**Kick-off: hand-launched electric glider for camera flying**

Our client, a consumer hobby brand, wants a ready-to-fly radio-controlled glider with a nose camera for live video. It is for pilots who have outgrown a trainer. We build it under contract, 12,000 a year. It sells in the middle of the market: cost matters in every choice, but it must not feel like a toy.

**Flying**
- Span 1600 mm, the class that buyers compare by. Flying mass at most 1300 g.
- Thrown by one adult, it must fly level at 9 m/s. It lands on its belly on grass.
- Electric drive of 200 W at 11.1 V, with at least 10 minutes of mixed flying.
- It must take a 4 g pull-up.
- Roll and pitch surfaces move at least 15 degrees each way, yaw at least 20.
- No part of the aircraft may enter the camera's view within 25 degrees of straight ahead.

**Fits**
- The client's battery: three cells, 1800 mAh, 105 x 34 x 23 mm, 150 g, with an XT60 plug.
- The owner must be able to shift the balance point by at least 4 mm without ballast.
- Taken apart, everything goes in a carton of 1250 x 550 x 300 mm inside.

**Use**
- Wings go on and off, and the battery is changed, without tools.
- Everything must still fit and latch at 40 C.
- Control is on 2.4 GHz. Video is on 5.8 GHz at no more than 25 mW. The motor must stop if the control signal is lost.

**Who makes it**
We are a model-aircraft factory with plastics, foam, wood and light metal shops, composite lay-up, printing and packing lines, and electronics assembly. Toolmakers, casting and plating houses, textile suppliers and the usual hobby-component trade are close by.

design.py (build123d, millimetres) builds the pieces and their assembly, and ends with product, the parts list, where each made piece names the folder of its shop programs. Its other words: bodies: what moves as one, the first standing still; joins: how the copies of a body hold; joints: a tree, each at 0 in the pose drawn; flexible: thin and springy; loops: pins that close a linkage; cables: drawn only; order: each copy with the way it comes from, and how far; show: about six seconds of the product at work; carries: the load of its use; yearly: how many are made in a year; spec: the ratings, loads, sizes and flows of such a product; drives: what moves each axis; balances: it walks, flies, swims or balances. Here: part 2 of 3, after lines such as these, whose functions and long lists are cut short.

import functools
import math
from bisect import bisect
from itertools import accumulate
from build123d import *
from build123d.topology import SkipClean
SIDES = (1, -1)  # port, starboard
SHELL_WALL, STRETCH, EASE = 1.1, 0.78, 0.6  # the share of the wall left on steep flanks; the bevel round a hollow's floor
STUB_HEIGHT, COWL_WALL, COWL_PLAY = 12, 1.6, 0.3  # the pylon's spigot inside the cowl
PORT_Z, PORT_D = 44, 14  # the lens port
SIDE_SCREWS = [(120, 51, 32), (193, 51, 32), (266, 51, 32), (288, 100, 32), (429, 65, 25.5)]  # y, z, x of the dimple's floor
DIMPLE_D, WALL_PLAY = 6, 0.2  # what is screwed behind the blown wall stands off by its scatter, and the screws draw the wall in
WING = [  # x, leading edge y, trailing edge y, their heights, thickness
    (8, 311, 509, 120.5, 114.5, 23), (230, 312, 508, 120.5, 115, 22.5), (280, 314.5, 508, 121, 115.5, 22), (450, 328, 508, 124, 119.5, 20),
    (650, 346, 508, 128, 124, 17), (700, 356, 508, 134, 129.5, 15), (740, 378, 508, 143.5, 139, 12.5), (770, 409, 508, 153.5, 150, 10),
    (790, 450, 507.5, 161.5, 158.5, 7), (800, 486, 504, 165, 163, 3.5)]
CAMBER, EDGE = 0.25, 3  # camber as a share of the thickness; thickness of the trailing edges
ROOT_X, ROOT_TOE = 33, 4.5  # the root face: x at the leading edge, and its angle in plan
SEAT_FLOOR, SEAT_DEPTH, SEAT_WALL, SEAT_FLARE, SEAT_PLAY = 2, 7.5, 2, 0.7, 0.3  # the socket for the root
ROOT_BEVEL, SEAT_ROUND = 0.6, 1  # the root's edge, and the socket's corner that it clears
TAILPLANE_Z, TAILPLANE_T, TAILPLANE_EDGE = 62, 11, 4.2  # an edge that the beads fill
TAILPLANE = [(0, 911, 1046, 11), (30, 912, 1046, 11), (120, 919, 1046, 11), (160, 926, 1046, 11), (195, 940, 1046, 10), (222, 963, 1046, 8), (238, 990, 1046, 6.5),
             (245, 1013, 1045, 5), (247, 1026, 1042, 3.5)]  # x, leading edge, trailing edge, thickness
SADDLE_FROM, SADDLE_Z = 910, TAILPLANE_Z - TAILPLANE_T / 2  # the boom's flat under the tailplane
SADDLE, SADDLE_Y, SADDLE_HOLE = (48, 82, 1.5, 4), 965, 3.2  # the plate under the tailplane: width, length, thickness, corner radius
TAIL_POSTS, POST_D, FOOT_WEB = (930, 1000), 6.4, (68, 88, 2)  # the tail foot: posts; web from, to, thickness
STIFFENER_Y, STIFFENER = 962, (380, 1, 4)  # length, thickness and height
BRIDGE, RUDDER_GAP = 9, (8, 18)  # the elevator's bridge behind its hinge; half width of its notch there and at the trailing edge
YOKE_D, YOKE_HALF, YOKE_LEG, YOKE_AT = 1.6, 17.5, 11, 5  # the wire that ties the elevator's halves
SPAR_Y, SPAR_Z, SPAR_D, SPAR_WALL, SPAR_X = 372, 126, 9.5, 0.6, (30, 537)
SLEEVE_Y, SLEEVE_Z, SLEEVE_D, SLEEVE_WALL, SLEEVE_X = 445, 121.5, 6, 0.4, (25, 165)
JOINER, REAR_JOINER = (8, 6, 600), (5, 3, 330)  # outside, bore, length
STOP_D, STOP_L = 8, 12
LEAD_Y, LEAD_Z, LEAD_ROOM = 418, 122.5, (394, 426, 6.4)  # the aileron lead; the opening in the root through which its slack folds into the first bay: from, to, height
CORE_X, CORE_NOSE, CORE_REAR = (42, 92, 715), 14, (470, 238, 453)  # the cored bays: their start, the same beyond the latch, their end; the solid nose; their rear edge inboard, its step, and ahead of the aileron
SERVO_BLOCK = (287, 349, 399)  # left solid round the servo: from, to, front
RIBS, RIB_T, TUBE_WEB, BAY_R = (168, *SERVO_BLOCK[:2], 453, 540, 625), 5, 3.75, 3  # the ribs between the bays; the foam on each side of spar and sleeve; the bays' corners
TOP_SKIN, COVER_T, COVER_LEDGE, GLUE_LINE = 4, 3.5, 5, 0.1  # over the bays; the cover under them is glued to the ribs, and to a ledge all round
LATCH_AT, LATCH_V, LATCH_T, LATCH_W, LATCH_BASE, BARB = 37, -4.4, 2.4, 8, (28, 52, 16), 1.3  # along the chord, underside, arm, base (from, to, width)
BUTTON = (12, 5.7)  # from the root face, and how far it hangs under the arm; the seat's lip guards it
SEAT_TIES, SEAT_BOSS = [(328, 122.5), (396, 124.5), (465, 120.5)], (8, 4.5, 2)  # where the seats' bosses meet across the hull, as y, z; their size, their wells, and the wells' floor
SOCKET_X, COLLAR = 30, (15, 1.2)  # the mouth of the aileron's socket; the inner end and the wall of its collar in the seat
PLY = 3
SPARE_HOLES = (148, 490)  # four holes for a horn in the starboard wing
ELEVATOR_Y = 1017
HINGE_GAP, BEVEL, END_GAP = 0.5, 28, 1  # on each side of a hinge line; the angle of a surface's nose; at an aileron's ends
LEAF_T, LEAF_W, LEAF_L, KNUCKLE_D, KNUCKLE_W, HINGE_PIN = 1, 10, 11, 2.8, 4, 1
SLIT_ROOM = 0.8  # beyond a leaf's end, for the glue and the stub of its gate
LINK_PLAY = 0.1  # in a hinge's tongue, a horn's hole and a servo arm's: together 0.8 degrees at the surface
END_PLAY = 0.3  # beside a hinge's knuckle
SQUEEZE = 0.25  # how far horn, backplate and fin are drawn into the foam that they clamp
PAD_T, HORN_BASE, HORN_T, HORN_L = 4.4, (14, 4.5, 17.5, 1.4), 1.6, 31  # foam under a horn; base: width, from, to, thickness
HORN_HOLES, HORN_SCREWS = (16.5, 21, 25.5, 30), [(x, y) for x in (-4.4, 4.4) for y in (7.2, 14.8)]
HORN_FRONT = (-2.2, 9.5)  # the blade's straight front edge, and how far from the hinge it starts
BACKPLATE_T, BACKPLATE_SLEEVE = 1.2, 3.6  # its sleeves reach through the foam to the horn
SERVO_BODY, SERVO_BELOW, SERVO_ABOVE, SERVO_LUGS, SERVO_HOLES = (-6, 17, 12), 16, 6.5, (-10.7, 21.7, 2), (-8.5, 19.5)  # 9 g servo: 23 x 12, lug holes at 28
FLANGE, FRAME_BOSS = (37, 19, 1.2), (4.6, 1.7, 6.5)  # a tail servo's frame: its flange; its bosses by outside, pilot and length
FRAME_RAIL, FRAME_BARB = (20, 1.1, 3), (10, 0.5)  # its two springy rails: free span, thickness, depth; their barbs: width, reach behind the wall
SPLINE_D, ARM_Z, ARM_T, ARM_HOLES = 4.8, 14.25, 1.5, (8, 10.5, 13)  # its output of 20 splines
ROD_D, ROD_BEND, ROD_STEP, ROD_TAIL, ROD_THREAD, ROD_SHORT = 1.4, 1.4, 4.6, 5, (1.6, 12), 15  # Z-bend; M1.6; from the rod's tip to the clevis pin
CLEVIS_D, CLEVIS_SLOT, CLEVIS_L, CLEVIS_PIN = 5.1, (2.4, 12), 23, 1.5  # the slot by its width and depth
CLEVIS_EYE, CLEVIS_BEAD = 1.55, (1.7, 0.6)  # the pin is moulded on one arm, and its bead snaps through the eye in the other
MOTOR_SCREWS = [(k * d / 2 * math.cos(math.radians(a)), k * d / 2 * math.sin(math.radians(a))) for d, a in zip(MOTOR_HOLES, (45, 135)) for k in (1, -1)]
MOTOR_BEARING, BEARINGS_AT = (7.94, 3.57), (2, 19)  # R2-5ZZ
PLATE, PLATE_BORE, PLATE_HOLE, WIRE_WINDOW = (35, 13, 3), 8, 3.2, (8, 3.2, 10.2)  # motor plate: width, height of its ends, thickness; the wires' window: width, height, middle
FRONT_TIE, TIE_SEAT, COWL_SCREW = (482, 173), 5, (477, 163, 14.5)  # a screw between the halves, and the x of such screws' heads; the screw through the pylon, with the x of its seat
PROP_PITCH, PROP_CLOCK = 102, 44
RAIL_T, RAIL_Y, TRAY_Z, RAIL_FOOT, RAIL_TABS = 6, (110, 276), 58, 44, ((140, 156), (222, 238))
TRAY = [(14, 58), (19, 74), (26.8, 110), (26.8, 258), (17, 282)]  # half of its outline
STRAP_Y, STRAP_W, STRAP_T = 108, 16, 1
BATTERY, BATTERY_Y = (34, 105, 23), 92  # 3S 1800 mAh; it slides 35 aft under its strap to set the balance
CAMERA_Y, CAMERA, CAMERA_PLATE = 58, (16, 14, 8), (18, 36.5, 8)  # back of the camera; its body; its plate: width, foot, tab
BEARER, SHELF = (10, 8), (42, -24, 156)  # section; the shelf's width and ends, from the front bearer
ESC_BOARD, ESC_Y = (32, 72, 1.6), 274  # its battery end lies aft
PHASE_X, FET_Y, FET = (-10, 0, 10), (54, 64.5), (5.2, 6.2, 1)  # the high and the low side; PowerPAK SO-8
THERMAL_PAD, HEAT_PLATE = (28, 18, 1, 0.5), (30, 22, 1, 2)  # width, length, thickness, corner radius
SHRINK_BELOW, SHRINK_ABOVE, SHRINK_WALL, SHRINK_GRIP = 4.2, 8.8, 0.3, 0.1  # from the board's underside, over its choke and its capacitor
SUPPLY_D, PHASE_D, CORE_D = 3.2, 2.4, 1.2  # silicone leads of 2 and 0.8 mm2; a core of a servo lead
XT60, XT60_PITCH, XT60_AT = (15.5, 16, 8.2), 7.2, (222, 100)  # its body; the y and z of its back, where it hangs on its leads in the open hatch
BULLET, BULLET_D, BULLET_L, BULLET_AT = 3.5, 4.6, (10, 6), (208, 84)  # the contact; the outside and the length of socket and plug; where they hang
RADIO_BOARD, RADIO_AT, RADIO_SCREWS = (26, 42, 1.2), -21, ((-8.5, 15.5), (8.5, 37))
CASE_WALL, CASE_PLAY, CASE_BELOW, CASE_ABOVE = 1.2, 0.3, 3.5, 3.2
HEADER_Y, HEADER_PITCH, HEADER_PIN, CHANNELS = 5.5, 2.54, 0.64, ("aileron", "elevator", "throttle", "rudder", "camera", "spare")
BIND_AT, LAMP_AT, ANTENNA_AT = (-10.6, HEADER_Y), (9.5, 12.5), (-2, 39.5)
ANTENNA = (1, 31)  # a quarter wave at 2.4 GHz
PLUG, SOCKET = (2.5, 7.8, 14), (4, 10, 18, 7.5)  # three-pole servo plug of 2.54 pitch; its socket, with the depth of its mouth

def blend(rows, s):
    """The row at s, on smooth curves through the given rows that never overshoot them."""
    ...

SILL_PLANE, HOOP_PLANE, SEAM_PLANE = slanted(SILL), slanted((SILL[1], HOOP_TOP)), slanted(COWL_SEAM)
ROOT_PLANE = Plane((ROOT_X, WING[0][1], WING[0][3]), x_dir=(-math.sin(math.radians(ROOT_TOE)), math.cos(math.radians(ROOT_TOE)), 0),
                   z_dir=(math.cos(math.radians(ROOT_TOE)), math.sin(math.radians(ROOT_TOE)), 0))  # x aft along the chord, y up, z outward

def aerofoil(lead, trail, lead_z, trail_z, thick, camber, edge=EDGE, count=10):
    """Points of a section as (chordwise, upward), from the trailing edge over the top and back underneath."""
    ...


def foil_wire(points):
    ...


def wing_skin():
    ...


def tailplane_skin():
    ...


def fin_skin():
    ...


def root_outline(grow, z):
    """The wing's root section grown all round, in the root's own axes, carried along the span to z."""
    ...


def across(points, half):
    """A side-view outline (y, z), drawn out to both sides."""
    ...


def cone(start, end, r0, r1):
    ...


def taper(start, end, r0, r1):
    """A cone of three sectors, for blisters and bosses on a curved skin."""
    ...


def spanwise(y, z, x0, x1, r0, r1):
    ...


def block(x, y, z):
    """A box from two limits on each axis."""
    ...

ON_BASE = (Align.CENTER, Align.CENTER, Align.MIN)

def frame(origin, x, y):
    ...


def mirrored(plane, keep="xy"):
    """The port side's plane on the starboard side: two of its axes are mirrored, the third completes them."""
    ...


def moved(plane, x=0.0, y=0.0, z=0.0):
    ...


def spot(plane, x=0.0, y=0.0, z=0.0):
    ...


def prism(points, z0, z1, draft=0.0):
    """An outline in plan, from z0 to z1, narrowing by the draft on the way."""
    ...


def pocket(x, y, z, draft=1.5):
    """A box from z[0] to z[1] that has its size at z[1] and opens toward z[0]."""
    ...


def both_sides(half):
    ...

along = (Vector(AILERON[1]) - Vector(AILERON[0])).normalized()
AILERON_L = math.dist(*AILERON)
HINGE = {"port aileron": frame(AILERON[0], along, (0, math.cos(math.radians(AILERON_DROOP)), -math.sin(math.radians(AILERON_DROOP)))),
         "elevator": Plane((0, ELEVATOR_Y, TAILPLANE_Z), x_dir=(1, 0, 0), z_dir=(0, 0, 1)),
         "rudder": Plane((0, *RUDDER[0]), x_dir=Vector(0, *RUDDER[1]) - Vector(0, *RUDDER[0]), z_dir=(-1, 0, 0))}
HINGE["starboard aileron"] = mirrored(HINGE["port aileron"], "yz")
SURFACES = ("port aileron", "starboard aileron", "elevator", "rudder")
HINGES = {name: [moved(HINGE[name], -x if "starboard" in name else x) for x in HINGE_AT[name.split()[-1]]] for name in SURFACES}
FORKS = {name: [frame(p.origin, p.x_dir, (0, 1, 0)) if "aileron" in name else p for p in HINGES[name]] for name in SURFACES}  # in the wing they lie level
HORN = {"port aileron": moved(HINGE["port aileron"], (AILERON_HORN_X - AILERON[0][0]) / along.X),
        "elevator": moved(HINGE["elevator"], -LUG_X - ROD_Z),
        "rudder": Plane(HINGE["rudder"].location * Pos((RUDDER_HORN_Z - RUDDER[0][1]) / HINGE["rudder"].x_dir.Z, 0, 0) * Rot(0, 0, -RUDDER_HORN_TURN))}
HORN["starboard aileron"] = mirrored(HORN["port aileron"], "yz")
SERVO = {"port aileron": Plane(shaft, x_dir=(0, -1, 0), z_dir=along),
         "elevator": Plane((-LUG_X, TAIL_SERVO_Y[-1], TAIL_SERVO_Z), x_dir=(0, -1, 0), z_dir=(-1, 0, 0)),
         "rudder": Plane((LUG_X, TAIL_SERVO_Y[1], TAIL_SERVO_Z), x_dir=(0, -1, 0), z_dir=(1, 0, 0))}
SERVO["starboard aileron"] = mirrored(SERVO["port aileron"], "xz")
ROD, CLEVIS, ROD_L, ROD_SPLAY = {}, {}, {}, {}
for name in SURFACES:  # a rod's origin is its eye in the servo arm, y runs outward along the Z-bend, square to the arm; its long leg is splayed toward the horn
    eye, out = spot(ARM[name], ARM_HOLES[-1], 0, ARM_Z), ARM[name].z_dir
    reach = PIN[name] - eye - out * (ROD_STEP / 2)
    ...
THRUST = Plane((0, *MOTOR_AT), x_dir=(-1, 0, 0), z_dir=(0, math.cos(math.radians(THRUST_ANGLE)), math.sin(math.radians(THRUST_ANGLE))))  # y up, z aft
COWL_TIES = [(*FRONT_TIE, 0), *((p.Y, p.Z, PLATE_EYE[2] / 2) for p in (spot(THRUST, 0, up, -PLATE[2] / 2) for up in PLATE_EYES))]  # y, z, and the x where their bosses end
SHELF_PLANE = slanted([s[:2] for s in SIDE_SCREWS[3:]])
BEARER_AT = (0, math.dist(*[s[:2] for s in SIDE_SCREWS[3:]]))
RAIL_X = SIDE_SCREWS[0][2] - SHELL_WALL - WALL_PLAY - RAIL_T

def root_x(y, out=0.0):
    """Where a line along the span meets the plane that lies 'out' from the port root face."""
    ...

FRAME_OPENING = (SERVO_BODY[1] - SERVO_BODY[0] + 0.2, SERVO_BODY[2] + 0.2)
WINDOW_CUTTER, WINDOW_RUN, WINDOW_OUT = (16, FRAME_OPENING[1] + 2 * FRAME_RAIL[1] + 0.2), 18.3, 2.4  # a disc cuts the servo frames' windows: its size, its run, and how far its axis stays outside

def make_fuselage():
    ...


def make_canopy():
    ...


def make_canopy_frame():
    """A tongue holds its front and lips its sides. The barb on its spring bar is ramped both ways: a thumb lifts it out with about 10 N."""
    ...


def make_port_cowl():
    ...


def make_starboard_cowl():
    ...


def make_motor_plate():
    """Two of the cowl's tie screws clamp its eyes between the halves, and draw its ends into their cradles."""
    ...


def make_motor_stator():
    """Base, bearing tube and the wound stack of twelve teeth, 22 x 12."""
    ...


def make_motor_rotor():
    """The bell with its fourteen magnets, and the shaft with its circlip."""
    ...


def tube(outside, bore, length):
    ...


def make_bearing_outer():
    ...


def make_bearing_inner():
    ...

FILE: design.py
# ---- Flying surfaces
def bay(plane, x0, x1):
    """What a control surface takes out of its wing."""
    back = HINGE_GAP + 20 * math.tan(math.radians(8))
    return plane.location * Pos((x0 + x1) / 2, 0, 0) * across([(-back, 20), (-HINGE_GAP, 0), (-back, -20), (140, -20), (140, 20)], abs(x1 - x0) / 2)


def flap(plane, x0, x1):
    """The room of a control surface, with its bevelled nose."""
    back = HINGE_GAP + 19 * math.tan(math.radians(BEVEL))
    return plane.location * Pos((x0 + x1) / 2, 0, 0) * across([(back, 20), (HINGE_GAP, 1), (HINGE_GAP, -1), (back, -20), (140, -20), (140, 20)], abs(x1 - x0) / 2)


def slits(name, way, reach=0.0):
    """The slits for a surface's hinge leaves; way is 1 in the surface itself and -1 ahead of it."""
    half, thick, deep = LEAF_W / 2 + 0.1, (-LEAF_T / 2 - 0.05, LEAF_T / 2 + 0.05), LEAF_L + SLIT_ROOM
    if name == "rudder" and way < 0:  # level slits, high enough for the slanted leaves
        return [Pos(p.origin) * block(thick, (-deep - 1.2, reach + 2), (-half, half + 3.3)) for p in FORKS[name]]
    return [p.location * block((-half, half), (-way * reach, way * deep), thick) for p in (HINGES if way > 0 else FORKS)[name]]


def notches(name, way):
    return [p.location * block((-LEAF_W / 2 - 1, LEAF_W / 2 + 1), (-way, way * (KNUCKLE_D / 2 + 0.8)), (-12, 12)) for p in HINGES[name]]


def horn_seat(name):
    """Flat seats for horn and backplate, and the holes between them."""
    half, _, end, _ = HORN_BASE
    seats = [pocket((-half / 2 - 0.2, half / 2 + 0.2), (-4, end + 0.2), (k * 12, k * (PAD_T / 2 + SQUEEZE)), 3) for k in SIDES]
    r = BACKPLATE_SLEEVE / 2 + 0.05
    return [HORN[name].location * cut for cut in seats + [cone((x, y, -4), (x, y, 4), r, r) for x, y in HORN_SCREWS]]


LATCH = {1: moved(Plane(ROOT_PLANE.origin, x_dir=ROOT_PLANE.z_dir, z_dir=(0, 0, 1)), 0, LATCH_AT, LATCH_V)}
LATCH[-1] = mirrored(LATCH[1], "xz")


UNDER_WING, WING_TOP, WING_DRAFT = 106, 150, 1.5


@functools.cache
def wing_panel():
    """The skin outboard of the root face, whose edge is bevelled."""
    (_, lead, trail, lead_z, trail_z, thick), toe = WING[0], math.radians(ROOT_TOE)
    section = lambda g, z: foil_wire([(y / math.cos(toe) - z * math.tan(toe), h, z)
                                      for y, h in aerofoil(-g, trail - lead + g, 0, trail_z - lead_z, thick + 2 * g, CAMBER * thick / (thick + 2 * g), EDGE + 2 * g)])
    bevel = Solid.make_loft([section(z - ROOT_BEVEL, z) for z in (0, 3 * ROOT_BEVEL)], ruled=True)
    with BuildPart() as panel:
        add(wing_skin())
        add(ROOT_PLANE.location * (block((-40, 240), (-40, 40), (-40, 3 * ROOT_BEVEL)) - bevel), mode=Mode.SUBTRACT)
    return panel.part


def core_outline(root, g=0.0):
    """The cored part of the wing in plan, from x = root, grown by g. It passes behind the latch and ahead of the servo."""
    (_, latch, tip), (inboard, step, outboard), (near, far, front) = CORE_X, CORE_REAR, SERVO_BLOCK
    nose = [(x, blend(WING, x)[1] + CORE_NOSE - g) for x in (latch - g, WING[1][0], WING[4][0], WING[5][0], tip + g)]
    return [(root, SPAR_Y - SPAR_D / 2 - g), (latch - g, SPAR_Y - SPAR_D / 2 - g), *nose, (tip + g, outboard + g), (far - g, outboard + g), (far - g, front + g), (near + g, front + g),
            (near + g, outboard + g), (step + g, outboard + g), (step + g, inboard + g), (root, inboard + g)]


def cover_room(depth, play=0.0):
    """What lies within the cover's outline, less the play, from below up to that depth in the wing."""
    outline = prism(core_outline(WING[0][0] + 4, COVER_LEDGE), UNDER_WING - play / math.tan(math.radians(WING_DRAFT)), WING_TOP, WING_DRAFT)
    return (outline - wing_skin().moved(Pos(0, 0, depth))).solids().sort_by(Axis.Z)[0]


@functools.cache
def wing_bays():
    """The hollows between the ribs and the webs, up to the top skin."""
    with BuildPart() as cores:
        with BuildSketch(Plane.XY.offset(UNDER_WING)):
            Polygon(*core_outline(CORE_X[0]), align=None)
            with Locations(*[(x, SPAR_Y) for x in RIBS]):
                Rectangle(RIB_T, 2 * (WING[0][2] - WING[0][1]), mode=Mode.SUBTRACT)
            for y, d, (_, end) in ((SPAR_Y, SPAR_D, SPAR_X), (SLEEVE_Y, SLEEVE_D, SLEEVE_X)):
                with Locations((0, y)):
                    Rectangle(end + RIB_T, d + 2 * TUBE_WEB, align=(Align.MIN, Align.CENTER), mode=Mode.SUBTRACT)
            fillet(vertices(), BAY_R)
        extrude(amount=WING_TOP - UNDER_WING, taper=WING_DRAFT)
    ceiling, as_splines = wing_skin().moved(Pos(0, 0, -TOP_SKIN)), [core.transform_geometry(Matrix()) for core in cores.solids()]
    return Part([(core & ceiling).solid() for core in as_splines])


def wing_pockets():
    """All that is moulded into the port wing from below."""
    under = UNDER_WING + 2
    *ends, high = LEAD_ROOM
    cuts = [cover_room(COVER_T), wing_bays(), pocket((0, CORE_X[0] + BAY_R), ends, (under, LEAD_Z + high / 2)), pocket((0, 303), (LEAD_Y - 4.5, LEAD_Y + 4.5), (under, LEAD_Z + 2.2))]
    for y, z, d, (_, end) in ((SPAR_Y, SPAR_Z, SPAR_D, SPAR_X), (SLEEVE_Y, SLEEVE_Z, SLEEVE_D, SLEEVE_X)):
        r = d / 2 + 0.05
        with BuildPart() as channel:
            with BuildSketch(Plane.YZ):
                with BuildLine():
                    Polyline((y - r, z), (y - r - 0.3, under), (y + r + 0.3, under), (y + r, z))
                    ThreePointArc((y + r, z), (y, z + r), (y - r, z))
                make_face()
            extrude(amount=end + 0.1, dir=(1, 0, 0))
        cuts.append(channel.part.solid())
    servo, top = frame(SERVO["port aileron"].origin, along, (0, 1, 0)).location, SERVO_BODY[2] / 2 + 0.05
    cuts += [servo * pocket(x, y, (-14, top)) for x, y in (((-SERVO_BELOW - 0.1, SERVO_ABOVE + 1), (-SERVO_BODY[1] - 0.1, 0.1 - SERVO_BODY[0])),
                                                          ((-0.1, SERVO_LUGS[2] + 0.1), (-SERVO_LUGS[1] - 0.3, 0.3 - SERVO_LUGS[0])), ((SERVO_ABOVE + 0.2, 20), (-12, 12)))]
    start, end, wide = LATCH_BASE
    cuts += [LATCH[1].location * pocket((start - 0.1, end + 0.1), (-wide / 2 - 0.1, wide / 2 + 0.1), (-10, LATCH_T + 0.05)),
             LATCH[1].location * pocket((-10, start + 0.5), (-LATCH_W / 2 - 1, LATCH_W / 2 + 1), (-10, LATCH_T + 3))]
    return cuts


@functools.cache
def make_port_wing():
    skin, pockets = wing_panel(), wing_pockets()
    with BuildPart() as wing:
        add(skin)
        add(bay(HINGE["port aileron"], -END_GAP / 2, AILERON_L + END_GAP / 2), mode=Mode.SUBTRACT)
        add(notches("port aileron", -1) + slits("port aileron", -1), mode=Mode.SUBTRACT)
        for cut in pockets:
            add(cut, mode=Mode.SUBTRACT)
    return wing.part


def spare_holes():
    return [taper((-SPARE_HOLES[0] + x, SPARE_HOLES[1] + y, 105), (-SPARE_HOLES[0] + x, SPARE_HOLES[1] + y, 130), 1, 1) for x in (-4.4, 4.4) for y in (-4.4, 4.4)]


def make_starboard_wing():
    other = mirror(make_port_wing(), Plane.YZ)
    with BuildPart() as wing, SkipClean():
        add(other, clean=False)
        add(spare_holes(), mode=Mode.SUBTRACT, clean=False)
    return wing.part


@functools.cache
def make_port_aileron():
    skin = wing_skin()
    with BuildPart() as aileron:
        add(skin)
        add(flap(HINGE["port aileron"], END_GAP / 2, AILERON_L - END_GAP / 2), mode=Mode.INTERSECT)
        add(notches("port aileron", 1) + slits("port aileron", 1) + horn_seat("port aileron"), mode=Mode.SUBTRACT)
    return aileron.part


def make_starboard_aileron():
    return mirror(make_port_aileron(), Plane.YZ)


@functools.cache
def make_port_cover():
    skin, outline = wing_panel(), cover_room(COVER_T - GLUE_LINE, GLUE_LINE)
    with BuildPart() as cover:
        add(outline)
        add(pocket((1, SPAR_X[1] - 0.4), (SPAR_Y - SPAR_D / 2, SPAR_Y + SPAR_D / 2), (UNDER_WING + 2, SPAR_Z - SPAR_D / 3), 1))
        add(cone((0, SPAR_Y, SPAR_Z), (SPAR_X[1], SPAR_Y, SPAR_Z), *[SPAR_D / 2 + 0.05] * 2), mode=Mode.SUBTRACT)  # the spar's bed
        add(skin, mode=Mode.INTERSECT)
    return cover.part


def make_starboard_cover():
    return mirror(make_port_cover(), Plane.YZ)


def make_spar():
    return tube(SPAR_D, SPAR_D - 2 * SPAR_WALL, SPAR_X[1] - SPAR_X[0])


def make_sleeve():
    return tube(SLEEVE_D, SLEEVE_D - 2 * SLEEVE_WALL, SLEEVE_X[1] - SLEEVE_X[0])


def make_joiner_stop():
    return tube(STOP_D, 0, STOP_L)


def make_wing_latch():
    """A sprung arm whose barb drops behind the seat's floor; the button under the wing lifts it with about 5 N."""
    start, end, wide = LATCH_BASE
    catch = -SEAT_FLOOR - 0.15
    with BuildPart() as latch:
        with BuildSketch():
            with Locations(((start + end) / 2, 0)):
                RectangleRounded(end - start, wide, 2)
                with GridLocations(12, 8, 2, 2):
                    Circle(1.2, mode=Mode.SUBTRACT)  # the glue keys into these
        extrude(amount=LATCH_T)
        with BuildSketch(Plane.XZ):
            Polygon((catch - 4, LATCH_T), (catch - 4, 0.7), (catch - 0.6, -BARB), (catch, -BARB), (catch, 0), (start + 1, 0), (start + 1, LATCH_T), align=None)
        extrude(amount=LATCH_W / 2, both=True)
        with BuildSketch():
            with Locations((BUTTON[0], 0)):
                RectangleRounded(3.6, LATCH_W - 1, 1)
        extrude(amount=-BUTTON[1], taper=3)
    return latch.part


def seat_cuts(s):
    """What the mould forms from the socket's side, and what it forms from behind."""
    (_, well, floor), wide, high = SEAT_BOSS, SOCKET[1] / 2 + 0.05, SOCKET[0] / 2 + 0.05
    outer = [spanwise(y, z, root_x(y, -SEAT_FLOOR - 0.5), 45, d / 2 + 0.1, d / 2 + 0.4) for y, z, d in ((SPAR_Y, SPAR_Z, JOINER[0]), (SLEEVE_Y, SLEEVE_Z, REAR_JOINER[0]))]
    outer.append(Plane((0, LEAD_Y, LEAD_Z), x_dir=(0, 1, 0), z_dir=(1, 0, 0)).location * pocket((-wide, wide), (-high, high), (45, COLLAR[0]), 0.6))
    latch = spot(LATCH[1], -SEAT_FLOOR / 2)
    outer.append(block((latch.X - 1.6, 45), (latch.Y - LATCH_W / 2 - 0.8, latch.Y + LATCH_W / 2 + 0.8), (latch.Z - 0.05, latch.Z + LATCH_T + BARB + 0.65)))
    if s > 0:
        pilots = [cut for y, z in SEAT_TIES for cut in (spanwise(y, z, 0, 8.5, 0.91, 0.82), spanwise(y, z, 0, 0.6, 1.4, 0.8))]
        return outer + [spanwise(y, z, 8.5 + floor, 45, well / 2, well / 2 + 0.35) for y, z in SEAT_TIES], pilots
    return outer + [cut for y, z in SEAT_TIES for cut in (spanwise(y, z, floor, 45, well / 2, well / 2 + 0.45), spanwise(y, z, 0, floor, 1.2, 1.2))], []


def seat(s):
    """The socket for a wing's root, as it lies to port. Its three hollow bosses pass through the shell, and meet the other seat's, to which they are screwed."""
    outside = Solid.make_loft([root_outline(SEAT_PLAY + SEAT_WALL + g, z) for g, z in ((0, -SEAT_FLOOR), (SEAT_FLARE, SEAT_DEPTH - 1), (SEAT_FLARE - 0.9, SEAT_DEPTH))], ruled=True)
    inside = Solid.make_loft([root_outline(SEAT_PLAY, 0), root_outline(SEAT_PLAY + SEAT_FLARE + 0.1, SEAT_DEPTH + 1)], ruled=True)
    outside, inside = (form.fillet(radius, form.edges().group_by(Axis.Z)[0]) for form, radius in ((outside, SEAT_ROUND + SEAT_WALL), (inside, SEAT_ROUND)))
    (end, wall), r, (outer, inner) = COLLAR, SEAT_BOSS[0] / 2 - 0.03, seat_cuts(s)
    with BuildPart() as socket:
        add(ROOT_PLANE.location * outside)
        add([spanwise(y, z, x, 0, r, r - x / 90) for y, z in SEAT_TIES for x in [root_x(y, -SEAT_FLOOR / 2)]])
        with BuildSketch(Plane.YZ.offset(root_x(LEAD_Y, -SEAT_FLOOR / 2))):
            with Locations((LEAD_Y, LEAD_Z)):
                RectangleRounded(SOCKET[1] + 2 * wall + 0.3, SOCKET[0] + 2 * wall + 0.3, wall)
        extrude(amount=end - root_x(LEAD_Y, -SEAT_FLOOR / 2), taper=0.6)
        add(ROOT_PLANE.location * inside, mode=Mode.SUBTRACT)
        for cut in outer + inner:
            add(cut, mode=Mode.SUBTRACT)
    return socket.part


def make_port_seat():
    return seat(1)


def make_starboard_seat():
    return mirror(seat(-1), Plane.YZ)


def stiffener_slot():
    length, wide, high = STIFFENER
    return pocket((-length / 2 - 0.3, length / 2 + 0.3), (STIFFENER_Y - wide / 2 - 0.05, STIFFENER_Y + wide / 2 + 0.05), (SADDLE_Z - 2, TAILPLANE_Z + high / 2), 1)


SADDLE_TOP = SADDLE_Z + SADDLE[2]


def make_tail_saddle():
    """Glued under the tailplane; the tail screws clamp it between the boom and the fin's posts."""
    with BuildPart() as saddle:
        with BuildSketch():
            RectangleRounded(*SADDLE[:2], SADDLE[3])
            with Locations(*[(0, y - SADDLE_Y) for y in TAIL_POSTS]):
                Circle(SADDLE_HOLE / 2, mode=Mode.SUBTRACT)
        extrude(amount=SADDLE[2])
    return saddle.part


def make_tailplane():
    skin, seat = tailplane_skin(), lambda g: ((-SADDLE[0] / 2 - g, SADDLE[0] / 2 + g), (SADDLE_Y - SADDLE[1] / 2 - g, SADDLE_Y + SADDLE[1] / 2 + g))
    with BuildPart() as tailplane:
        add(skin)
        add(pocket(*seat(0), (TAILPLANE_Z, SADDLE_TOP), 5))
        add(pocket(*seat(0.2), (SADDLE_Z - 2, SADDLE_TOP), 5), mode=Mode.SUBTRACT)
        add(bay(HINGE["elevator"], -260, 260), mode=Mode.SUBTRACT)
        add(notches("elevator", -1) + slits("elevator", -1) + [stiffener_slot()], mode=Mode.SUBTRACT)
        add([taper((0, y, SADDLE_Z - 1), (0, y, 70), POST_D / 2 + 0.1, POST_D / 2 + 0.1) for y in TAIL_POSTS], mode=Mode.SUBTRACT)
    return tailplane.part


def yoke_groove():
    r, y, z = YOKE_D / 2 + 0.05, ELEVATOR_Y + YOKE_AT, (SADDLE_Z - 2, TAILPLANE_Z + YOKE_D / 2 + 0.05)
    return [pocket((-YOKE_HALF - r, YOKE_HALF + r), (y - r, y + r), z), *(pocket((s * (YOKE_HALF - r), s * (YOKE_HALF + r)), (y, y + YOKE_LEG + 0.3), z) for s in SIDES),
            *(pocket((s * (YOKE_HALF - 2.6), s * YOKE_HALF), (y, y + 2.6), z) for s in SIDES)]

def make_elevator():
    skin = tailplane_skin()
    with BuildPart() as elevator:
        add(skin)
        add(flap(HINGE["elevator"], -260, 260), mode=Mode.INTERSECT)
        add(prism(both_sides([(RUDDER_GAP[0], ELEVATOR_Y + BRIDGE), (RUDDER_GAP[1], TAILPLANE[0][2] + 1)]), 50, 75), mode=Mode.SUBTRACT)
        add(notches("elevator", 1) + slits("elevator", 1) + horn_seat("elevator") + yoke_groove(), mode=Mode.SUBTRACT)
    return elevator.part


YOKE_BEND = 2.4


def wire_form(corners, radius, d):
    with BuildPart() as wire:
        with BuildLine() as path:
            FilletPolyline(*corners, radius=radius)
        with BuildSketch(Plane(path.line @ 0, z_dir=path.line % 0)):
            Circle(d / 2)
        sweep()
    return wire.part


def make_elevator_yoke():
    return wire_form([(-YOKE_HALF, YOKE_LEG), (-YOKE_HALF, 0), (YOKE_HALF, 0), (YOKE_HALF, YOKE_LEG)], YOKE_BEND, YOKE_D)


def foot_form(play=0.0, below=0.0):
    """The part of the tail foot that stands in the fin."""
    start, top, thick = FOOT_WEB
    r, (front, rear) = POST_D / 2 + play, TAIL_POSTS
    rim = lambda z, y0, y1, t: Wire.make_polygon([(-t / 2 - play, y0 - play, z), (t / 2 + play, y0 - play, z), (t / 2 + play, y1 + play, z), (-t / 2 - play, y1 + play, z)])
    parts = [Solid.make_loft([rim(start - below, front, rear, thick), rim(top + play, front + 6, rear - 1, thick - 0.5)], ruled=True)]
    return parts + [cone((0, y, start - below), (0, y, start + 5 + play), r, r - 0.1) for y in TAIL_POSTS]


def make_tail_foot():
    with BuildPart() as foot:
        add(foot_form())
        add([cone((0, y, SADDLE_TOP), (0, y, FOOT_WEB[0]), POST_D / 2 - 0.15, POST_D / 2) for y in TAIL_POSTS])
        add([cone((0, y, SADDLE_TOP), (0, y, FOOT_WEB[0] + 3), 1.17, 1.03) for y in TAIL_POSTS], mode=Mode.SUBTRACT)
    return foot.part


def make_fin():
    skin = fin_skin()
    saddle = foil_wire([(-20, y, z - SQUEEZE) for y, z in aerofoil(*TAILPLANE[0][1:3], TAILPLANE_Z, TAILPLANE_Z, TAILPLANE_T, 0, TAILPLANE_EDGE)])
    with BuildPart() as fin:
        add(skin)
        add([block((-20, 20), (860, 1130), (20, TAILPLANE_Z + 0.1)), block((-20, 20), (ELEVATOR_Y - 3, 1130), (20, TAILPLANE_Z + 8))], mode=Mode.SUBTRACT)
        add(Solid.extrude(Face(saddle), (40, 0, 0)), mode=Mode.SUBTRACT)
        add(bay(HINGE["rudder"], -60, 220), mode=Mode.SUBTRACT)
        add(notches("rudder", -1) + slits("rudder", -1) + foot_form(0.1, 8), mode=Mode.SUBTRACT)
    return fin.part


def make_rudder():
    skin = fin_skin()
    with BuildPart() as rudder:
        add(skin)
        add(flap(HINGE["rudder"], -60, 220), mode=Mode.INTERSECT)
        add([across([(1000, 20), (1000, 31), (1060, 34), (1082, 38), (1094, 50), (1100, 20)], 12),
             block((-12, 12), (1000, ELEVATOR_Y + BRIDGE + 4), (TAILPLANE_Z - 7.5, TAILPLANE_Z + 9))], mode=Mode.SUBTRACT)
        add(notches("rudder", 1) + slits("rudder", 1) + horn_seat("rudder"), mode=Mode.SUBTRACT)
    return rudder.part


# ---- Hinges and linkages
def hinge_leaf(knuckles, bore):
    with BuildPart() as leaf:
        with BuildSketch():
            with Locations((0, (LEAF_L + KNUCKLE_D / 2 + 0.3) / 2)):
                Rectangle(LEAF_W, LEAF_L - KNUCKLE_D / 2 - 0.3)
            chamfer(vertices().group_by(Axis.Y)[-1], 1.2)
            with Locations((-2.2, 7), (2.2, 7)):
                Circle(1, mode=Mode.SUBTRACT)  # the glue keys into these
        extrude(amount=LEAF_T / 2, both=True)
        for x0, x1 in knuckles:
            add([cone((x0, 0, 0), (x1, 0, 0), KNUCKLE_D / 2, KNUCKLE_D / 2), block((x0, x1), (0, 3), (-LEAF_T / 2, LEAF_T / 2))])
        Cylinder(bore / 2, LEAF_W, rotation=(0, 90, 0), mode=Mode.SUBTRACT)
    return leaf.part


def make_hinge_fork():
    return hinge_leaf([(-LEAF_W / 2, -KNUCKLE_W / 2 - END_PLAY), (KNUCKLE_W / 2 + END_PLAY, LEAF_W / 2)], HINGE_PIN)


def make_hinge_tongue():
    return hinge_leaf([(-KNUCKLE_W / 2, KNUCKLE_W / 2)], HINGE_PIN + LINK_PLAY)


def make_horn():
    wide, start, end, thick = HORN_BASE
    seat, tip = -PAD_T / 2, -PAD_T / 2 - HORN_L
    with BuildPart() as horn:
        with BuildSketch(Plane.YZ):
            with Locations(((start + end) / 2, seat - thick / 2)):
                Rectangle(end - start, thick)
        extrude(amount=wide / 2, both=True, taper=0.6)
        with BuildSketch(Plane.YZ):
            Polygon((start, seat - thick / 2), (start, seat - thick - 0.5), (HORN_FRONT[0], -HORN_FRONT[1]), (HORN_FRONT[0], tip), (2.6, tip), (end - 3, seat - thick / 2), align=None)
            fillet(vertices().group_by(Axis.Y)[0], 1.8)
        extrude(amount=HORN_T / 2, both=True)
        waist = (CLEVIS_PIN + LINK_PLAY) / 2  # the holes flare to both faces, so that a pin can lean in them
        add([cone((0, 0, -z), (s * HORN_T / 2, 0, -z), waist, waist + 0.1) for z in HORN_HOLES for s in SIDES], mode=Mode.SUBTRACT)
        with Locations(*[(x, y, seat) for x, y in HORN_SCREWS]):
            Cylinder(0.9, 2 * thick + 0.2, mode=Mode.SUBTRACT)
    return horn.part


def make_backplate():
    wide, start, end, _ = HORN_BASE
    with BuildPart() as plate:
        with BuildSketch():
            with Locations((0, (start + end) / 2)):
                RectangleRounded(wide, end - start, 2)
        extrude(amount=BACKPLATE_T)
        with BuildSketch():
            with Locations(*HORN_SCREWS):
                Circle(BACKPLATE_SLEEVE / 2)
        extrude(amount=-PAD_T, taper=1)
        with Locations(*HORN_SCREWS):
            Hole(0.65)
    return plate.part


def on_leg(name, reach):
    """A point on a rod's long leg, from its second bend."""
    return Vector(0, ROD_STEP / 2, 0) + Vector(reach, 0, 0).rotate(Axis.Z, -ROD_SPLAY[name])


def pushrod(name):
    half, (d, threaded) = ROD_STEP / 2, ROD_THREAD
    shoulder, tip = on_leg(name, ROD_L[name] - threaded), on_leg(name, ROD_L[name])
    wire = wire_form([(-ROD_TAIL, -half), (0, -half), (0, half), shoulder], ROD_BEND, ROD_D)
    with BuildPart() as rod:
        add(wire)
        add(cone(shoulder, tip, d / 2, d / 2))
    return rod.part


def make_aileron_rod():
    return pushrod("port aileron")


def make_elevator_rod():
    return pushrod("elevator")


def make_rudder_rod():
    return pushrod("rudder")


def make_clevis():
    """Drawn shut: it is moulded with its arms apart, and pinched on to the horn."""
    r, (gap, deep), pin, (bead, long) = CLEVIS_D / 2, CLEVIS_SLOT, CLEVIS_PIN / 2, CLEVIS_BEAD
    with BuildPart() as clevis:
        with BuildSketch():
            Polygon((0, 3), (r - 0.7, 3), (r, 2), (r, -deep - 2), (2, -deep - 5), (2, -CLEVIS_L), (0, -CLEVIS_L), align=None)
        revolve(axis=Axis.Y)
        add([pocket((-gap / 2, gap / 2), (-deep, 4), (k * 3, 0), 1) for k in SIDES], mode=Mode.SUBTRACT)
        add([cone((0, 0, 0), (-4, 0, 0), CLEVIS_EYE / 2, CLEVIS_EYE / 2), cone((0, -CLEVIS_L, 0), (0, 1 - deep, 0), ROD_THREAD[0] / 2, ROD_THREAD[0] / 2)], mode=Mode.SUBTRACT)
        with BuildSketch():
            Polygon((r - 0.5, 0), (r - 0.5, pin), (-r, pin), (-r - 0.15, bead / 2), (-r - long, pin - 0.15), (-r - long, 0), align=None)
        revolve(axis=Axis.X)
    return clevis.part


KEEPER = (6.5, 4.5, 3, 5.5)  # outside, bore before it is stretched on, length, how far behind the pin


def make_keeper():
    return tube(KEEPER[0], KEEPER[1], KEEPER[2])


def make_servo_case():
    """Holds the motor, four spur stages, the potentiometer and their driver."""
    near, far, wide = SERVO_BODY
    with BuildPart() as case:
        with BuildSketch(Plane.XY.offset(-SERVO_BELOW)):
            with Locations(((near + far) / 2, 0)):
                RectangleRounded(far - near, wide, 1)
        extrude(amount=SERVO_BELOW + SERVO_ABOVE)
        with BuildSketch():
            with Locations((sum(SERVO_LUGS[:2]) / 2, 0)):
                RectangleRounded(SERVO_LUGS[1] - SERVO_LUGS[0], wide, 1)
            with Locations(*[(x, 0) for x in SERVO_HOLES]):
                Circle(1.15, mode=Mode.SUBTRACT)
        extrude(amount=SERVO_LUGS[2])
        with BuildSketch(Plane.XY.offset(SERVO_ABOVE)):
            Circle(5.8)
            with Locations((6, 0)):
                Circle(2.8)
        extrude(amount=4)
        with Locations((0, 0, 4)):
            Cylinder(SPLINE_D / 2 + 0.05, 8, align=ON_BASE, mode=Mode.SUBTRACT)
    return case.part


def make_servo_output():
    with BuildPart() as output:
        with Locations((0, 0, 4.05)):
            Cylinder(SPLINE_D / 2, ARM_Z - ARM_T / 2 - 4.05, align=ON_BASE)
        with Locations((0, 0, 8.5)):
            Cylinder(1, 6, align=ON_BASE, mode=Mode.SUBTRACT)
    return output.part


def make_servo_frame():
    """Snaps into the boom's window from outside; the servo's case then keeps its rails from springing back. z runs into the boom."""
    (boss, pilot, long), (span, thick, deep), (wide, reach) = FRAME_BOSS, FRAME_RAIL, FRAME_BARB
    side, edge, pitch = FRAME_OPENING[1] / 2 + thick, WINDOW_CUTTER[1] / 2, SERVO_HOLES[1] - SERVO_HOLES[0]
    with BuildPart() as mount:
        with BuildSketch():
            RectangleRounded(*FLANGE[:2], 2)
            Rectangle(*FRAME_OPENING, mode=Mode.SUBTRACT)
            with GridLocations(1, 2 * side + 1, 1, 2):
                Rectangle(span, 1, mode=Mode.SUBTRACT)
        extrude(amount=-FLANGE[2])
        with BuildSketch():
            with GridLocations(1, 2 * side - thick, 1, 2):
                Rectangle(FRAME_OPENING[0] + 4, thick)
        extrude(amount=deep)
        with BuildSketch():
            with GridLocations(pitch, 1, 2, 1):
                Circle(boss / 2)
        extrude(amount=long, taper=0.6)
        ramp = lambda y: (y, SHELL_WALL + 0.6 * (y - edge))  # it draws the flange down on the wall
        add([across([(s * y, z) for y, z in (ramp(side), ramp(edge + reach), (side, deep))], wide / 2) for s in SIDES])
        with GridLocations(pitch, 1, 2, 1):
            Hole(pilot / 2)
    return mount.part


def make_servo_arm():
    with BuildPart() as arm:
        with Locations((0, 0, 10.8)):
            Cylinder(3.5, ARM_Z + ARM_T / 2 - 10.8, align=ON_BASE)
            Cylinder(SPLINE_D / 2, ARM_Z - ARM_T / 2 - 10.8, align=ON_BASE, mode=Mode.SUBTRACT)
        with BuildSketch(Plane.XY.offset(ARM_Z - ARM_T / 2)):
            Polygon((2.5, -2.4), (ARM_HOLES[-1], -2), (ARM_HOLES[-1], 2), (2.5, 2.4), align=None)
            with Locations((ARM_HOLES[-1], 0)):
                Circle(2)
            with Locations(*[(x, 0) for x in ARM_HOLES]):
                Circle((ROD_D + LINK_PLAY) / 2, mode=Mode.SUBTRACT)
        extrude(amount=ARM_T)
        Cylinder(1.1, 40, mode=Mode.SUBTRACT)
    return arm.part


# ---- Cabin
def tray_outline():
    half = [(CAMERA_PLATE[2] / 2 + 0.1, CAMERA_Y + PLY + 0.1), (CAMERA_PLATE[2] / 2 + 0.1, CAMERA_Y), *TRAY[:3]]  # the camera lifts out ahead of it
    for start, end in RAIL_TABS:
        half = half + [(TRAY[2][0], start - 0.1), (RAIL_X - 0.1, start - 0.1), (RAIL_X - 0.1, end + 0.1), (TRAY[2][0], end + 0.1)]
    return both_sides(half + TRAY[3:])


# The openings in the plywood: middle, width, length, corner radius.
TRAY_OPENINGS = [(0, 82, 18, 26, 5), (0, 158, 24, 62, 5), (0, 226, 16, 36, 6),
                 *((s * (BATTERY[0] / 2 + 1.2), STRAP_Y, 3, STRAP_W + 2, 1) for s in SIDES)]
SHELF_OPENINGS = [(0, y, 28, 44, 6) for y in (58, 110)]
RAIL_OUTLINE = [(RAIL_Y[0], RAIL_FOOT), (RAIL_Y[1], RAIL_FOOT), (RAIL_Y[1], TRAY_Z),
                *((y, z) for start, end in RAIL_TABS[::-1] for y, z in ((end, TRAY_Z), (end, TRAY_Z + PLY), (start, TRAY_Z + PLY), (start, TRAY_Z))), (RAIL_Y[0], TRAY_Z)]
SHELF_OUTLINE = both_sides([(SHELF[0] / 2, SHELF[1]), (SHELF[0] / 2, SHELF[2])])
CAMERA_OUTLINE = both_sides([(CAMERA_PLATE[0] / 2, CAMERA_PLATE[1]), (CAMERA_PLATE[0] / 2, TRAY_Z), (CAMERA_PLATE[2] / 2, TRAY_Z), (CAMERA_PLATE[2] / 2, TRAY_Z + PLY)])
PILOT = 1.6  # for the 2.2 tapping screws


def plywood(outline, thick, openings=(), pilots=()):
    with BuildPart() as sheet:
        with BuildSketch():
            make_face(Wire.make_polygon(outline).edges())
            for x, y, wide, long, radius in openings:
                with Locations((x, y)):
                    RectangleRounded(wide, long, radius, mode=Mode.SUBTRACT) if radius else Rectangle(wide, long, mode=Mode.SUBTRACT)
            for place in pilots:
                with Locations(place):
                    Circle(PILOT / 2, mode=Mode.SUBTRACT)
        extrude(amount=thick, dir=(0, 0, 1))
    return sheet.part


def make_battery_tray():
    return plywood(tray_outline(), PLY, TRAY_OPENINGS)


def make_tray_rail():
    return plywood(RAIL_OUTLINE, RAIL_T, pilots=[s[:2] for s in SIDE_SCREWS[:3]])


def make_radio_shelf():
    return plywood(SHELF_OUTLINE, PLY, SHELF_OPENINGS)


def make_camera_plate():
    return plywood(CAMERA_OUTLINE, PLY)


BEARER_PILOT, BEARER_L = 9, [2 * (x - SHELL_WALL - WALL_PLAY) for _, _, x in SIDE_SCREWS[3:]]


def bearer(length):
    with BuildPart() as bar:
        Box(length, *BEARER)
        for s in SIDES:
            add([cone((s * length / 2, 0, 0), (s * (length / 2 - BEARER_PILOT), 0, 0), PILOT / 2, PILOT / 2)], mode=Mode.SUBTRACT)
    return bar.part


def make_front_bearer():
    return bearer(BEARER_L[0])


def make_rear_bearer():
    return bearer(BEARER_L[1])


def make_battery():
    with BuildPart() as pack:
        Box(*BATTERY, align=ON_BASE)
        fillet(pack.edges().filter_by(Axis.Y), 2)
    return pack.part


def make_battery_strap():
    wide, _, high = BATTERY
    with BuildPart() as strap:
        with BuildSketch(Plane.XZ):
            with Locations((0, (high - PLY) / 2)):
                RectangleRounded(wide + 2 * STRAP_T, high + PLY + 2 * STRAP_T, 1.1)
                Rectangle(wide, high + PLY, mode=Mode.SUBTRACT)
        extrude(amount=STRAP_W / 2, both=True)
    return strap.part


def make_camera():
    """A board camera with its 25 mW transmitter, looking along z."""
    with BuildPart() as camera:
        Box(*CAMERA, align=ON_BASE)
        with Locations((0, 0, CAMERA[2])):
            Box(11, 9, 3.5, align=ON_BASE)
            Cylinder(3.5, 6, align=ON_BASE)
        with Locations((0, 0, CAMERA[2] + 5.4)):
            Cylinder(1.6, 1, align=ON_BASE, mode=Mode.SUBTRACT)
    return camera.part


# ---- Speed controller
FRONT_EDGE = (Align.CENTER, Align.MIN)
HEAT_PLATE_Y, HEAT_PLATE_Z = sum(FET_Y) / 2, ESC_BOARD[2] + FET[2] + THERMAL_PAD[2]  # over the middle of all six transistors


def make_controller_board():
    with BuildPart() as board:
        with BuildSketch():
            RectangleRounded(*ESC_BOARD[:2], 1.5, align=FRONT_EDGE)
        extrude(amount=ESC_BOARD[2])
    return board.part


def slab(wide, long, thick, radius=0):
    with BuildPart() as part:
        with BuildSketch():
            RectangleRounded(wide, long, radius) if radius else Rectangle(wide, long)
        extrude(amount=thick)
    return part.part


def make_heat_plate():
    return slab(*HEAT_PLATE)


def make_thermal_pad():
    return slab(*THERMAL_PAD)


def make_shrink_sleeve():
    """It wraps the whole board, presses the heat plate down and shrinks over its edges, and closes on the leads at both ends."""
    wide, long, plate = ESC_BOARD[0] - 2 * SHRINK_GRIP, ESC_BOARD[1], HEAT_PLATE_Z + HEAT_PLATE[2] - SHRINK_GRIP
    start, end = (HEAT_PLATE_Y + k * HEAT_PLATE[1] / 2 for k in (-1, 1))
    tops = [(0, plate), (8, SHRINK_ABOVE), (20, SHRINK_ABOVE), (start - 1.5, HEAT_PLATE_Z), (start, plate), (end, plate), (long, HEAT_PLATE_Z - 1)]
    rows = [(-3, wide - 3, -SUPPLY_D, ESC_BOARD[2] + CORE_D), *((y, wide, -SHRINK_BELOW, top) for y, top in tops), (long + 3, wide - 6, -PHASE_D, ESC_BOARD[2])]  # y, width, foot, top
    with BuildPart() as sleeve:
        for wall, mode in ((SHRINK_WALL, Mode.ADD), (0, Mode.SUBTRACT)):
            for y, width, foot, top in rows:
                with BuildSketch(Plane.XZ.offset(-y)):
                    with Locations((0, (top + foot) / 2)):
                        RectangleRounded(width + 2 * wall, top - foot + 2 * wall, 0.8 + wall)
            loft(ruled=True, mode=mode)
    return sleeve.part


def xt60_outline(inset):
    """The XT60's section, keyed by two bevelled corners."""
    w, h = XT60[0] / 2 - inset, XT60[2] / 2 - inset
    return [(-w, -h), (w - 2.4, -h), (w, 2.4 - h), (w, h - 2.4), (w - 2.4, h), (-w, h)]


def make_battery_socket():
    """XT60H-M, for a flying lead; z points out of its mouth, from its back."""
    with BuildPart() as socket:
        with BuildSketch():
            Polygon(*xt60_outline(0), align=None)
        extrude(amount=XT60[1])
        add(prism(xt60_outline(0.9), XT60[1] - 7.5, XT60[1]), mode=Mode.SUBTRACT)
        with GridLocations(XT60_PITCH, 1, 2, 1):
            Cylinder(BULLET / 2, XT60[1] - 1, align=ON_BASE)
    return socket.part


def make_battery_plug():
    with BuildPart() as plug:
        with BuildSketch():
            Polygon(*xt60_outline(0), align=None)
        extrude(amount=8)
        add(prism(xt60_outline(1), -7, 0))
        with GridLocations(XT60_PITCH, 1, 2, 1):
            Cylinder(BULLET / 2 - 0.02, 7, align=(Align.CENTER, Align.CENTER, Align.MAX), mode=Mode.SUBTRACT)
    return plug.part


def make_bullet_socket():
    """z points into its mouth."""
    with BuildPart() as socket:
        Cylinder(BULLET_D / 2, BULLET_L[0], align=ON_BASE)
        Cylinder(BULLET / 2, 8, align=ON_BASE, mode=Mode.SUBTRACT)
    return socket.part


def make_bullet_plug():
    with BuildPart() as plug:
        with BuildSketch(Plane.XZ):
            Polygon((0, -7.5), (1.1, -7.5), (BULLET / 2 + 0.02, -6.5), (BULLET / 2 + 0.02, 0), (BULLET_D / 2, 0), (BULLET_D / 2, BULLET_L[1]), (0, BULLET_L[1]), align=None)
        revolve(axis=Axis.Z)
    return plug.part


def make_bullet_sleeve(length):
    """Shrunk over all that shows of a socket or a plug, and down on to its lead."""
    inside = [(BULLET_D / 2 - 0.02, 0), (BULLET_D / 2 - 0.02, length), (PHASE_D / 2, length + 2), (PHASE_D / 2, length + 5)]
    with BuildPart() as sleeve:
        with BuildSketch(Plane.XZ):
            Polygon(*[(r + SHRINK_WALL, z) for r, z in inside], *inside[::-1], align=None)
        revolve(axis=Axis.Z)
    return sleeve.part


# ---- Receiver
CHANNEL_X = {name: (k - 2.5) * HEADER_PITCH for k, name in enumerate(CHANNELS)}
HEADER_PINS = [(x, HEADER_Y + k * HEADER_PITCH) for x in CHANNEL_X.values() for k in (1, 0, -1)]  # signal, plus, minus
CASE = (RADIO_BOARD[0] + 2 * (CASE_PLAY + CASE_WALL), RADIO_BOARD[1] + 2 * (CASE_PLAY + CASE_WALL))
LID_SEAT = RADIO_BOARD[2] + 0.9


def make_receiver_board():
    with BuildPart() as board:
        with BuildSketch():
            RectangleRounded(*RADIO_BOARD[:2], 1.5, align=FRONT_EDGE)
            with Locations(*RADIO_SCREWS):
                Circle(1.2, mode=Mode.SUBTRACT)
            with Locations(*HEADER_PINS):
                Circle(0.5, mode=Mode.SUBTRACT)
        extrude(amount=RADIO_BOARD[2])
    return board.part


def case_half(way, depth):
    """A shallow box whose rim lies level with the board's top."""
    with BuildPart() as half:
        for wall, mode in ((0, Mode.ADD), (CASE_WALL, Mode.SUBTRACT)):
            with BuildSketch(Plane.XY.offset(RADIO_BOARD[2])):
                with Locations((0, RADIO_BOARD[1] / 2)):
                    RectangleRounded(CASE[0] - 2 * wall, CASE[1] - 2 * wall, 2.8 - wall)
            extrude(amount=depth + CASE_WALL - wall, dir=(0, 0, way), taper=1, mode=mode)
            fillet(half.edges(Select.LAST).group_by(Axis.Z)[-(way > 0)], CASE_WALL + 0.4 - wall)
    return half.part


def make_receiver_case():
    box, floor = case_half(-1, RADIO_BOARD[2] + CASE_BELOW), -CASE_BELOW - 0.1
    with BuildPart() as case:
        add(box)
        add([cone((x, y, floor), (x, y, 0), 2.3, 2.2) for x, y in RADIO_SCREWS])
        add([cone((x, y, floor), (x, y, 0), 0.9, 0.8) for x, y in ((-10.3, HEADER_Y), (10.3, HEADER_Y), (-10.3, RADIO_BOARD[1] - 2.7))])  # posts under the board
        add([cone((x, y, floor - CASE_WALL), (x, y, 0), 0.8, 0.88) for x, y in RADIO_SCREWS], mode=Mode.SUBTRACT)
    return case.part


def antenna_notch():
    _, long, rim = RADIO_BOARD
    return pocket((ANTENNA_AT[0] - 0.8, ANTENNA_AT[0] + 0.8), (long, long + 3), (rim, rim + 1.6), 5)


def make_receiver_lid():
    box, rim = case_half(1, CASE_ABOVE), RADIO_BOARD[2]
    under, top = rim + CASE_ABOVE, rim + CASE_ABOVE + CASE_WALL
    with BuildPart() as lid:
        add(box)
        add([cone((x, y, rim), (x, y, under + 0.1), 3.3, 3.4) for x, y in RADIO_SCREWS])
        add([cut for x, y in RADIO_SCREWS for cut in (cone((x, y, LID_SEAT), (x, y, top), 2.3, 2.4), cone((x, y, rim), (x, y, top), 1.2, 1.2))], mode=Mode.SUBTRACT)
        with BuildSketch(Plane.XY.offset(under)):
            with Locations((0, HEADER_Y)):
                RectangleRounded(len(CHANNELS) * HEADER_PITCH + 0.8, PLUG[1] + 0.8, 0.5)
            with Locations(BIND_AT, LAMP_AT):
                Circle(1.25)
        extrude(amount=CASE_WALL, mode=Mode.SUBTRACT)
        add(antenna_notch(), mode=Mode.SUBTRACT)
    return lid.part


def make_antenna():
    return tube(ANTENNA[0], 0, ANTENNA[1])


def make_pin_header():
    with BuildPart() as header:
        with Locations((0, HEADER_Y)):
            Box(len(CHANNELS) * HEADER_PITCH, 3 * HEADER_PITCH, HEADER_PITCH, align=ON_BASE)
        with BuildSketch(Plane.XY.offset(-3)):
            with Locations(*HEADER_PINS):
                Circle(HEADER_PIN / 2)
        extrude(amount=11.5)
    return header.part


def plug_outline(grow):
    w, h = PLUG[0] / 2 + grow, PLUG[1] / 2 + grow
    return [(-w, -h), (w - 0.6, -h), (w, 0.6 - h), (w, h - 0.6), (w - 0.6, h), (-w, h)]


def make_servo_plug():
    with BuildPart() as plug:
        with BuildSketch():
            Polygon(*plug_outline(0), align=None)
        extrude(amount=PLUG[2])
        with GridLocations(1, HEADER_PITCH, 1, 3):
            Cylinder(HEADER_PIN / 2 - 0.02, 7, align=ON_BASE, mode=Mode.SUBTRACT)
    return plug.part


def make_servo_socket():
    wide, high, long, mouth = SOCKET
    with BuildPart() as socket:
        with Locations((0, 0, mouth - long)):
            Box(wide, high, long, align=ON_BASE)
        add(prism(plug_outline(0.1), 0, mouth), mode=Mode.SUBTRACT)
        with GridLocations(1, HEADER_PITCH, 1, 3):
            Cylinder(HEADER_PIN / 2, 6, align=ON_BASE)
    return socket.part


# ---- Standard parts
def screw(d, length, head, high, point=0.0):
    """A pan head screw with a cross recess."""
    with BuildPart() as part:
        with BuildSketch(Plane.XZ):
            Polygon((0, -length), (d / 2 * (0.2 if point else 0.77), -length), (d / 2, -length + (point or 0.12 * d)), (d / 2, 0), (head / 2, 0), (head / 2, 0.55 * high), (head / 3, high), (0, high), align=None)
        revolve(axis=Axis.Z)
        with Locations((0, 0, high)):
            for turn in (0, 90):
                Box(head / 2, d / 5, high, rotation=(0, 0, turn), mode=Mode.SUBTRACT)
    return part.part


def tapping(d, length):
    return screw(d, length, round(1.9 * d, 1), round(0.83 * d, 2), 0.8 * d)


def rivet(d, grip):
    with BuildPart() as part:
        with BuildSketch(Plane.XZ):
            with BuildLine():
                r, high = 0.875 * d, 0.6 * d
                RadiusArc((0, high), (r, 0), 0.94 * d)
                Polyline((r, 0), (d / 2, 0), (d / 2, -grip), (r, -grip))
                RadiusArc((r, -grip), (0, -grip - high), 0.94 * d)
                Line((0, -grip - high), (0, high))
            make_face()
        revolve(axis=Axis.Z)
    return part.part


def joiner(outside, bore, length):
    with BuildPart() as part:
        add(tube(outside, bore, length))
        chamfer(part.edges().filter_by(GeomType.CIRCLE).group_by(SortBy.RADIUS)[-1], 0.6)
    return part.part


SPANWISE = lambda x, y, z, s=1: Plane((s * x, y, z), x_dir=(0, 1, 0), z_dir=(s, 0, 0)).location
CAMERA_PLANE = Plane((0, CAMERA_Y, PORT_Z), x_dir=(1, 0, 0), z_dir=(0, -1, 0))
ON_SHELF = SHELF_PLANE.offset(BEARER[1] / 2 + PLY)
ESC = Plane((0, ESC_Y, TRAY_Z + PLY + SHRINK_WALL + SHRINK_BELOW), x_dir=(-1, 0, 0), z_dir=(0, 0, 1))
INLET = frame((0, *XT60_AT), (1, 0, 0), (0, 0, 1))
BULLETS = [frame((x, BULLET_AT[0] + BULLET_L[0], BULLET_AT[1]), (-1, 0, 0), (0, 0, 1)) for x in PHASE_X]  # where socket and plug meet; z aft
RADIO = moved(ON_SHELF, 0, RADIO_AT, CASE_BELOW + CASE_WALL)
PLUGS = {name: moved(RADIO, CHANNEL_X[name], HEADER_Y, RADIO_BOARD[2] + HEADER_PITCH) for name in CHANNELS[:5]}
SOCKETS = {s: frame((s * (SOCKET_X - SOCKET[3]), LEAD_Y, LEAD_Z), (0, 0, -s), (0, 1, 0)) for s in SIDES}
PROP = THRUST.location * Rot(0, 0, -PROP_CLOCK)
WAVE_WASHER = (7, 3.2, 0.5)
SERVO_FRAME = {name: frame(spot(SERVO[name], sum(SERVO_HOLES) / 2, 0, -FLANGE[2]), SERVO[name].z_dir.cross(Vector(0, 0, 1)), (0, 0, 1)) for name in SURFACES[2:]}
ALL_HINGES = [p for name in SURFACES for p in HINGES[name]]

if __name__ == "__main__":
    rail, latch, spar, sleeve, stop = make_tray_rail(), make_wing_latch(), make_spar(), make_sleeve(), make_joiner_stop()
    fork, tongue, horn, backplate, clevis, keeper = make_hinge_fork(), make_hinge_tongue(), make_horn(), make_backplate(), make_clevis(), make_keeper()
    case, output, arm, aileron_rod, outer_ring, inner_ring = make_servo_case(), make_servo_output(), make_servo_arm(), make_aileron_rod(), make_bearing_outer(), make_bearing_inner()
    shell_screw, bearer_screw, tail_screw, small_screw = tapping(2.2, 6.5), tapping(2.2, 9.5), tapping(2.9, 13), tapping(1.7, 6.5)
    tie_screw, motor_screw, arm_screw = tapping(1.7, 13), screw(3, 8, 5.6, 2.4), screw(2, 5, 4, 1.6)
    hinge_pin, wave_washer, servo_frame = rivet(HINGE_PIN, LEAF_W), tube(*WAVE_WASHER), make_servo_frame()
    socket_sleeve, plug_sleeve = map(make_bullet_sleeve, BULLET_L)
    fet, bullet_socket, bullet_plug, servo_plug, servo_socket = slab(*FET), make_bullet_socket(), make_bullet_plug(), make_servo_plug(), make_servo_socket()
    assembly = Compound(children=[
        make_fuselage(),  # Fuselage-1
        SILL_PLANE.location * make_canopy(),  # Canopy-1
        SILL_PLANE.location * make_canopy_frame(),  # Canopy frame-1
        *[SPANWISE(x, 0, 0) * rail for x in (RAIL_X, -RAIL_X - RAIL_T)],  # Tray rail
        Pos(0, 0, TRAY_Z) * make_battery_tray(),  # Battery tray-1
        Plane.XZ.offset(-CAMERA_Y - PLY).location * make_camera_plate(),  # Camera plate-1
        CAMERA_PLANE.location * make_camera(),  # Camera-1
        Pos(0, BATTERY_Y, TRAY_Z + PLY) * make_battery(),  # Battery-1
        Pos(0, STRAP_Y, TRAY_Z + PLY) * make_battery_strap(),  # Battery strap-1
        ESC.location * make_controller_board(),  # Controller board-1
        *[ESC.location * Pos(x, FET_Y[0], ESC_BOARD[2]) * fet for x in PHASE_X],  # High-side transistor
        *[ESC.location * Pos(x, FET_Y[1], ESC_BOARD[2]) * fet for x in PHASE_X],  # Low-side transistor
        ESC.location * Pos(0, HEAT_PLATE_Y, ESC_BOARD[2] + FET[2]) * make_thermal_pad(),  # Thermal pad-1
        ESC.location * Pos(0, HEAT_PLATE_Y, HEAT_PLATE_Z) * make_heat_plate(),  # Heat plate-1
        ESC.location * make_shrink_sleeve(),  # Shrink sleeve-1
        INLET.location * make_battery_socket(),  # Battery socket-1
        INLET.offset(XT60[1]).location * make_battery_plug(),  # Battery plug-1
        *[p.reverse().location * bullet_socket for p in BULLETS],  # Bullet socket
        *[p.reverse().location * socket_sleeve for p in BULLETS],  # Socket sleeve
        *[p.location * bullet_plug for p in BULLETS],  # Bullet plug
        *[p.location * plug_sleeve for p in BULLETS],  # Plug sleeve
        SHELF_PLANE.location * make_front_bearer(),  # Front bearer-1
        SHELF_PLANE.location * Pos(0, BEARER_AT[1], 0) * make_rear_bearer(),  # Rear bearer-1
        ON_SHELF.offset(-PLY).location * make_radio_shelf(),  # Radio shelf-1
        RADIO.location * make_receiver_board(),  # Receiver board-1
        RADIO.offset(RADIO_BOARD[2]).location * make_pin_header(),  # Pin header-1
        RADIO.location * Pos(*ANTENNA_AT, RADIO_BOARD[2] + ANTENNA[0] / 2) * Rot(-90, 0, 0) * make_antenna(),  # Antenna-1
        RADIO.location * make_receiver_case(),  # Receiver case-1
        RADIO.location * make_receiver_lid(),  # Receiver lid-1
        *[RADIO.location * Pos(x, y, LID_SEAT) * shell_screw for x, y in RADIO_SCREWS],  # Receiver screw
        *[p.location * servo_socket for p in SOCKETS.values()],  # Servo socket
        *[p.location * servo_plug for p in (*PLUGS.values(), *SOCKETS.values())],  # Servo plug
        *[SPANWISE(x, y, z, s) * shell_screw for s in SIDES for y, z, x in SIDE_SCREWS[:3]],  # Rail screw
        *[SPANWISE(x, y, z, s) * bearer_screw for y, z, x in SIDE_SCREWS[3:] for s in SIDES],  # Bearer screw
        make_port_seat(),  # Port seat-1
        make_starboard_seat(),  # Starboard seat-1
        *[SPANWISE(SEAT_BOSS[2], y, z, -1) * bearer_screw for y, z in SEAT_TIES],  # Seat screw
        make_port_cowl(),  # Port cowl-1
        make_starboard_cowl(),  # Starboard cowl-1
        *[SPANWISE(TIE_SEAT, y, z, -1) * tie_screw for y, z, _ in COWL_TIES],  # Tie screw
        SPANWISE(COWL_SCREW[2] + COWL_WALL, *COWL_SCREW[:2], -1) * bearer_screw,  # Cowl screw-1

        THRUST.location * make_motor_plate(),  # Motor plate-1
        THRUST.location * make_motor_stator(),  # Motor stator-1
        THRUST.location * make_motor_rotor(),  # Motor rotor-1
        *[THRUST.offset(z).location * outer_ring for z in BEARINGS_AT],  # Bearing outer ring
        *[THRUST.offset(z).location * inner_ring for z in BEARINGS_AT],  # Bearing inner ring
        *[THRUST.location * Pos(x, y, -PLATE[2] - WAVE_WASHER[2]) * wave_washer for x, y in MOTOR_SCREWS],  # Spring washer
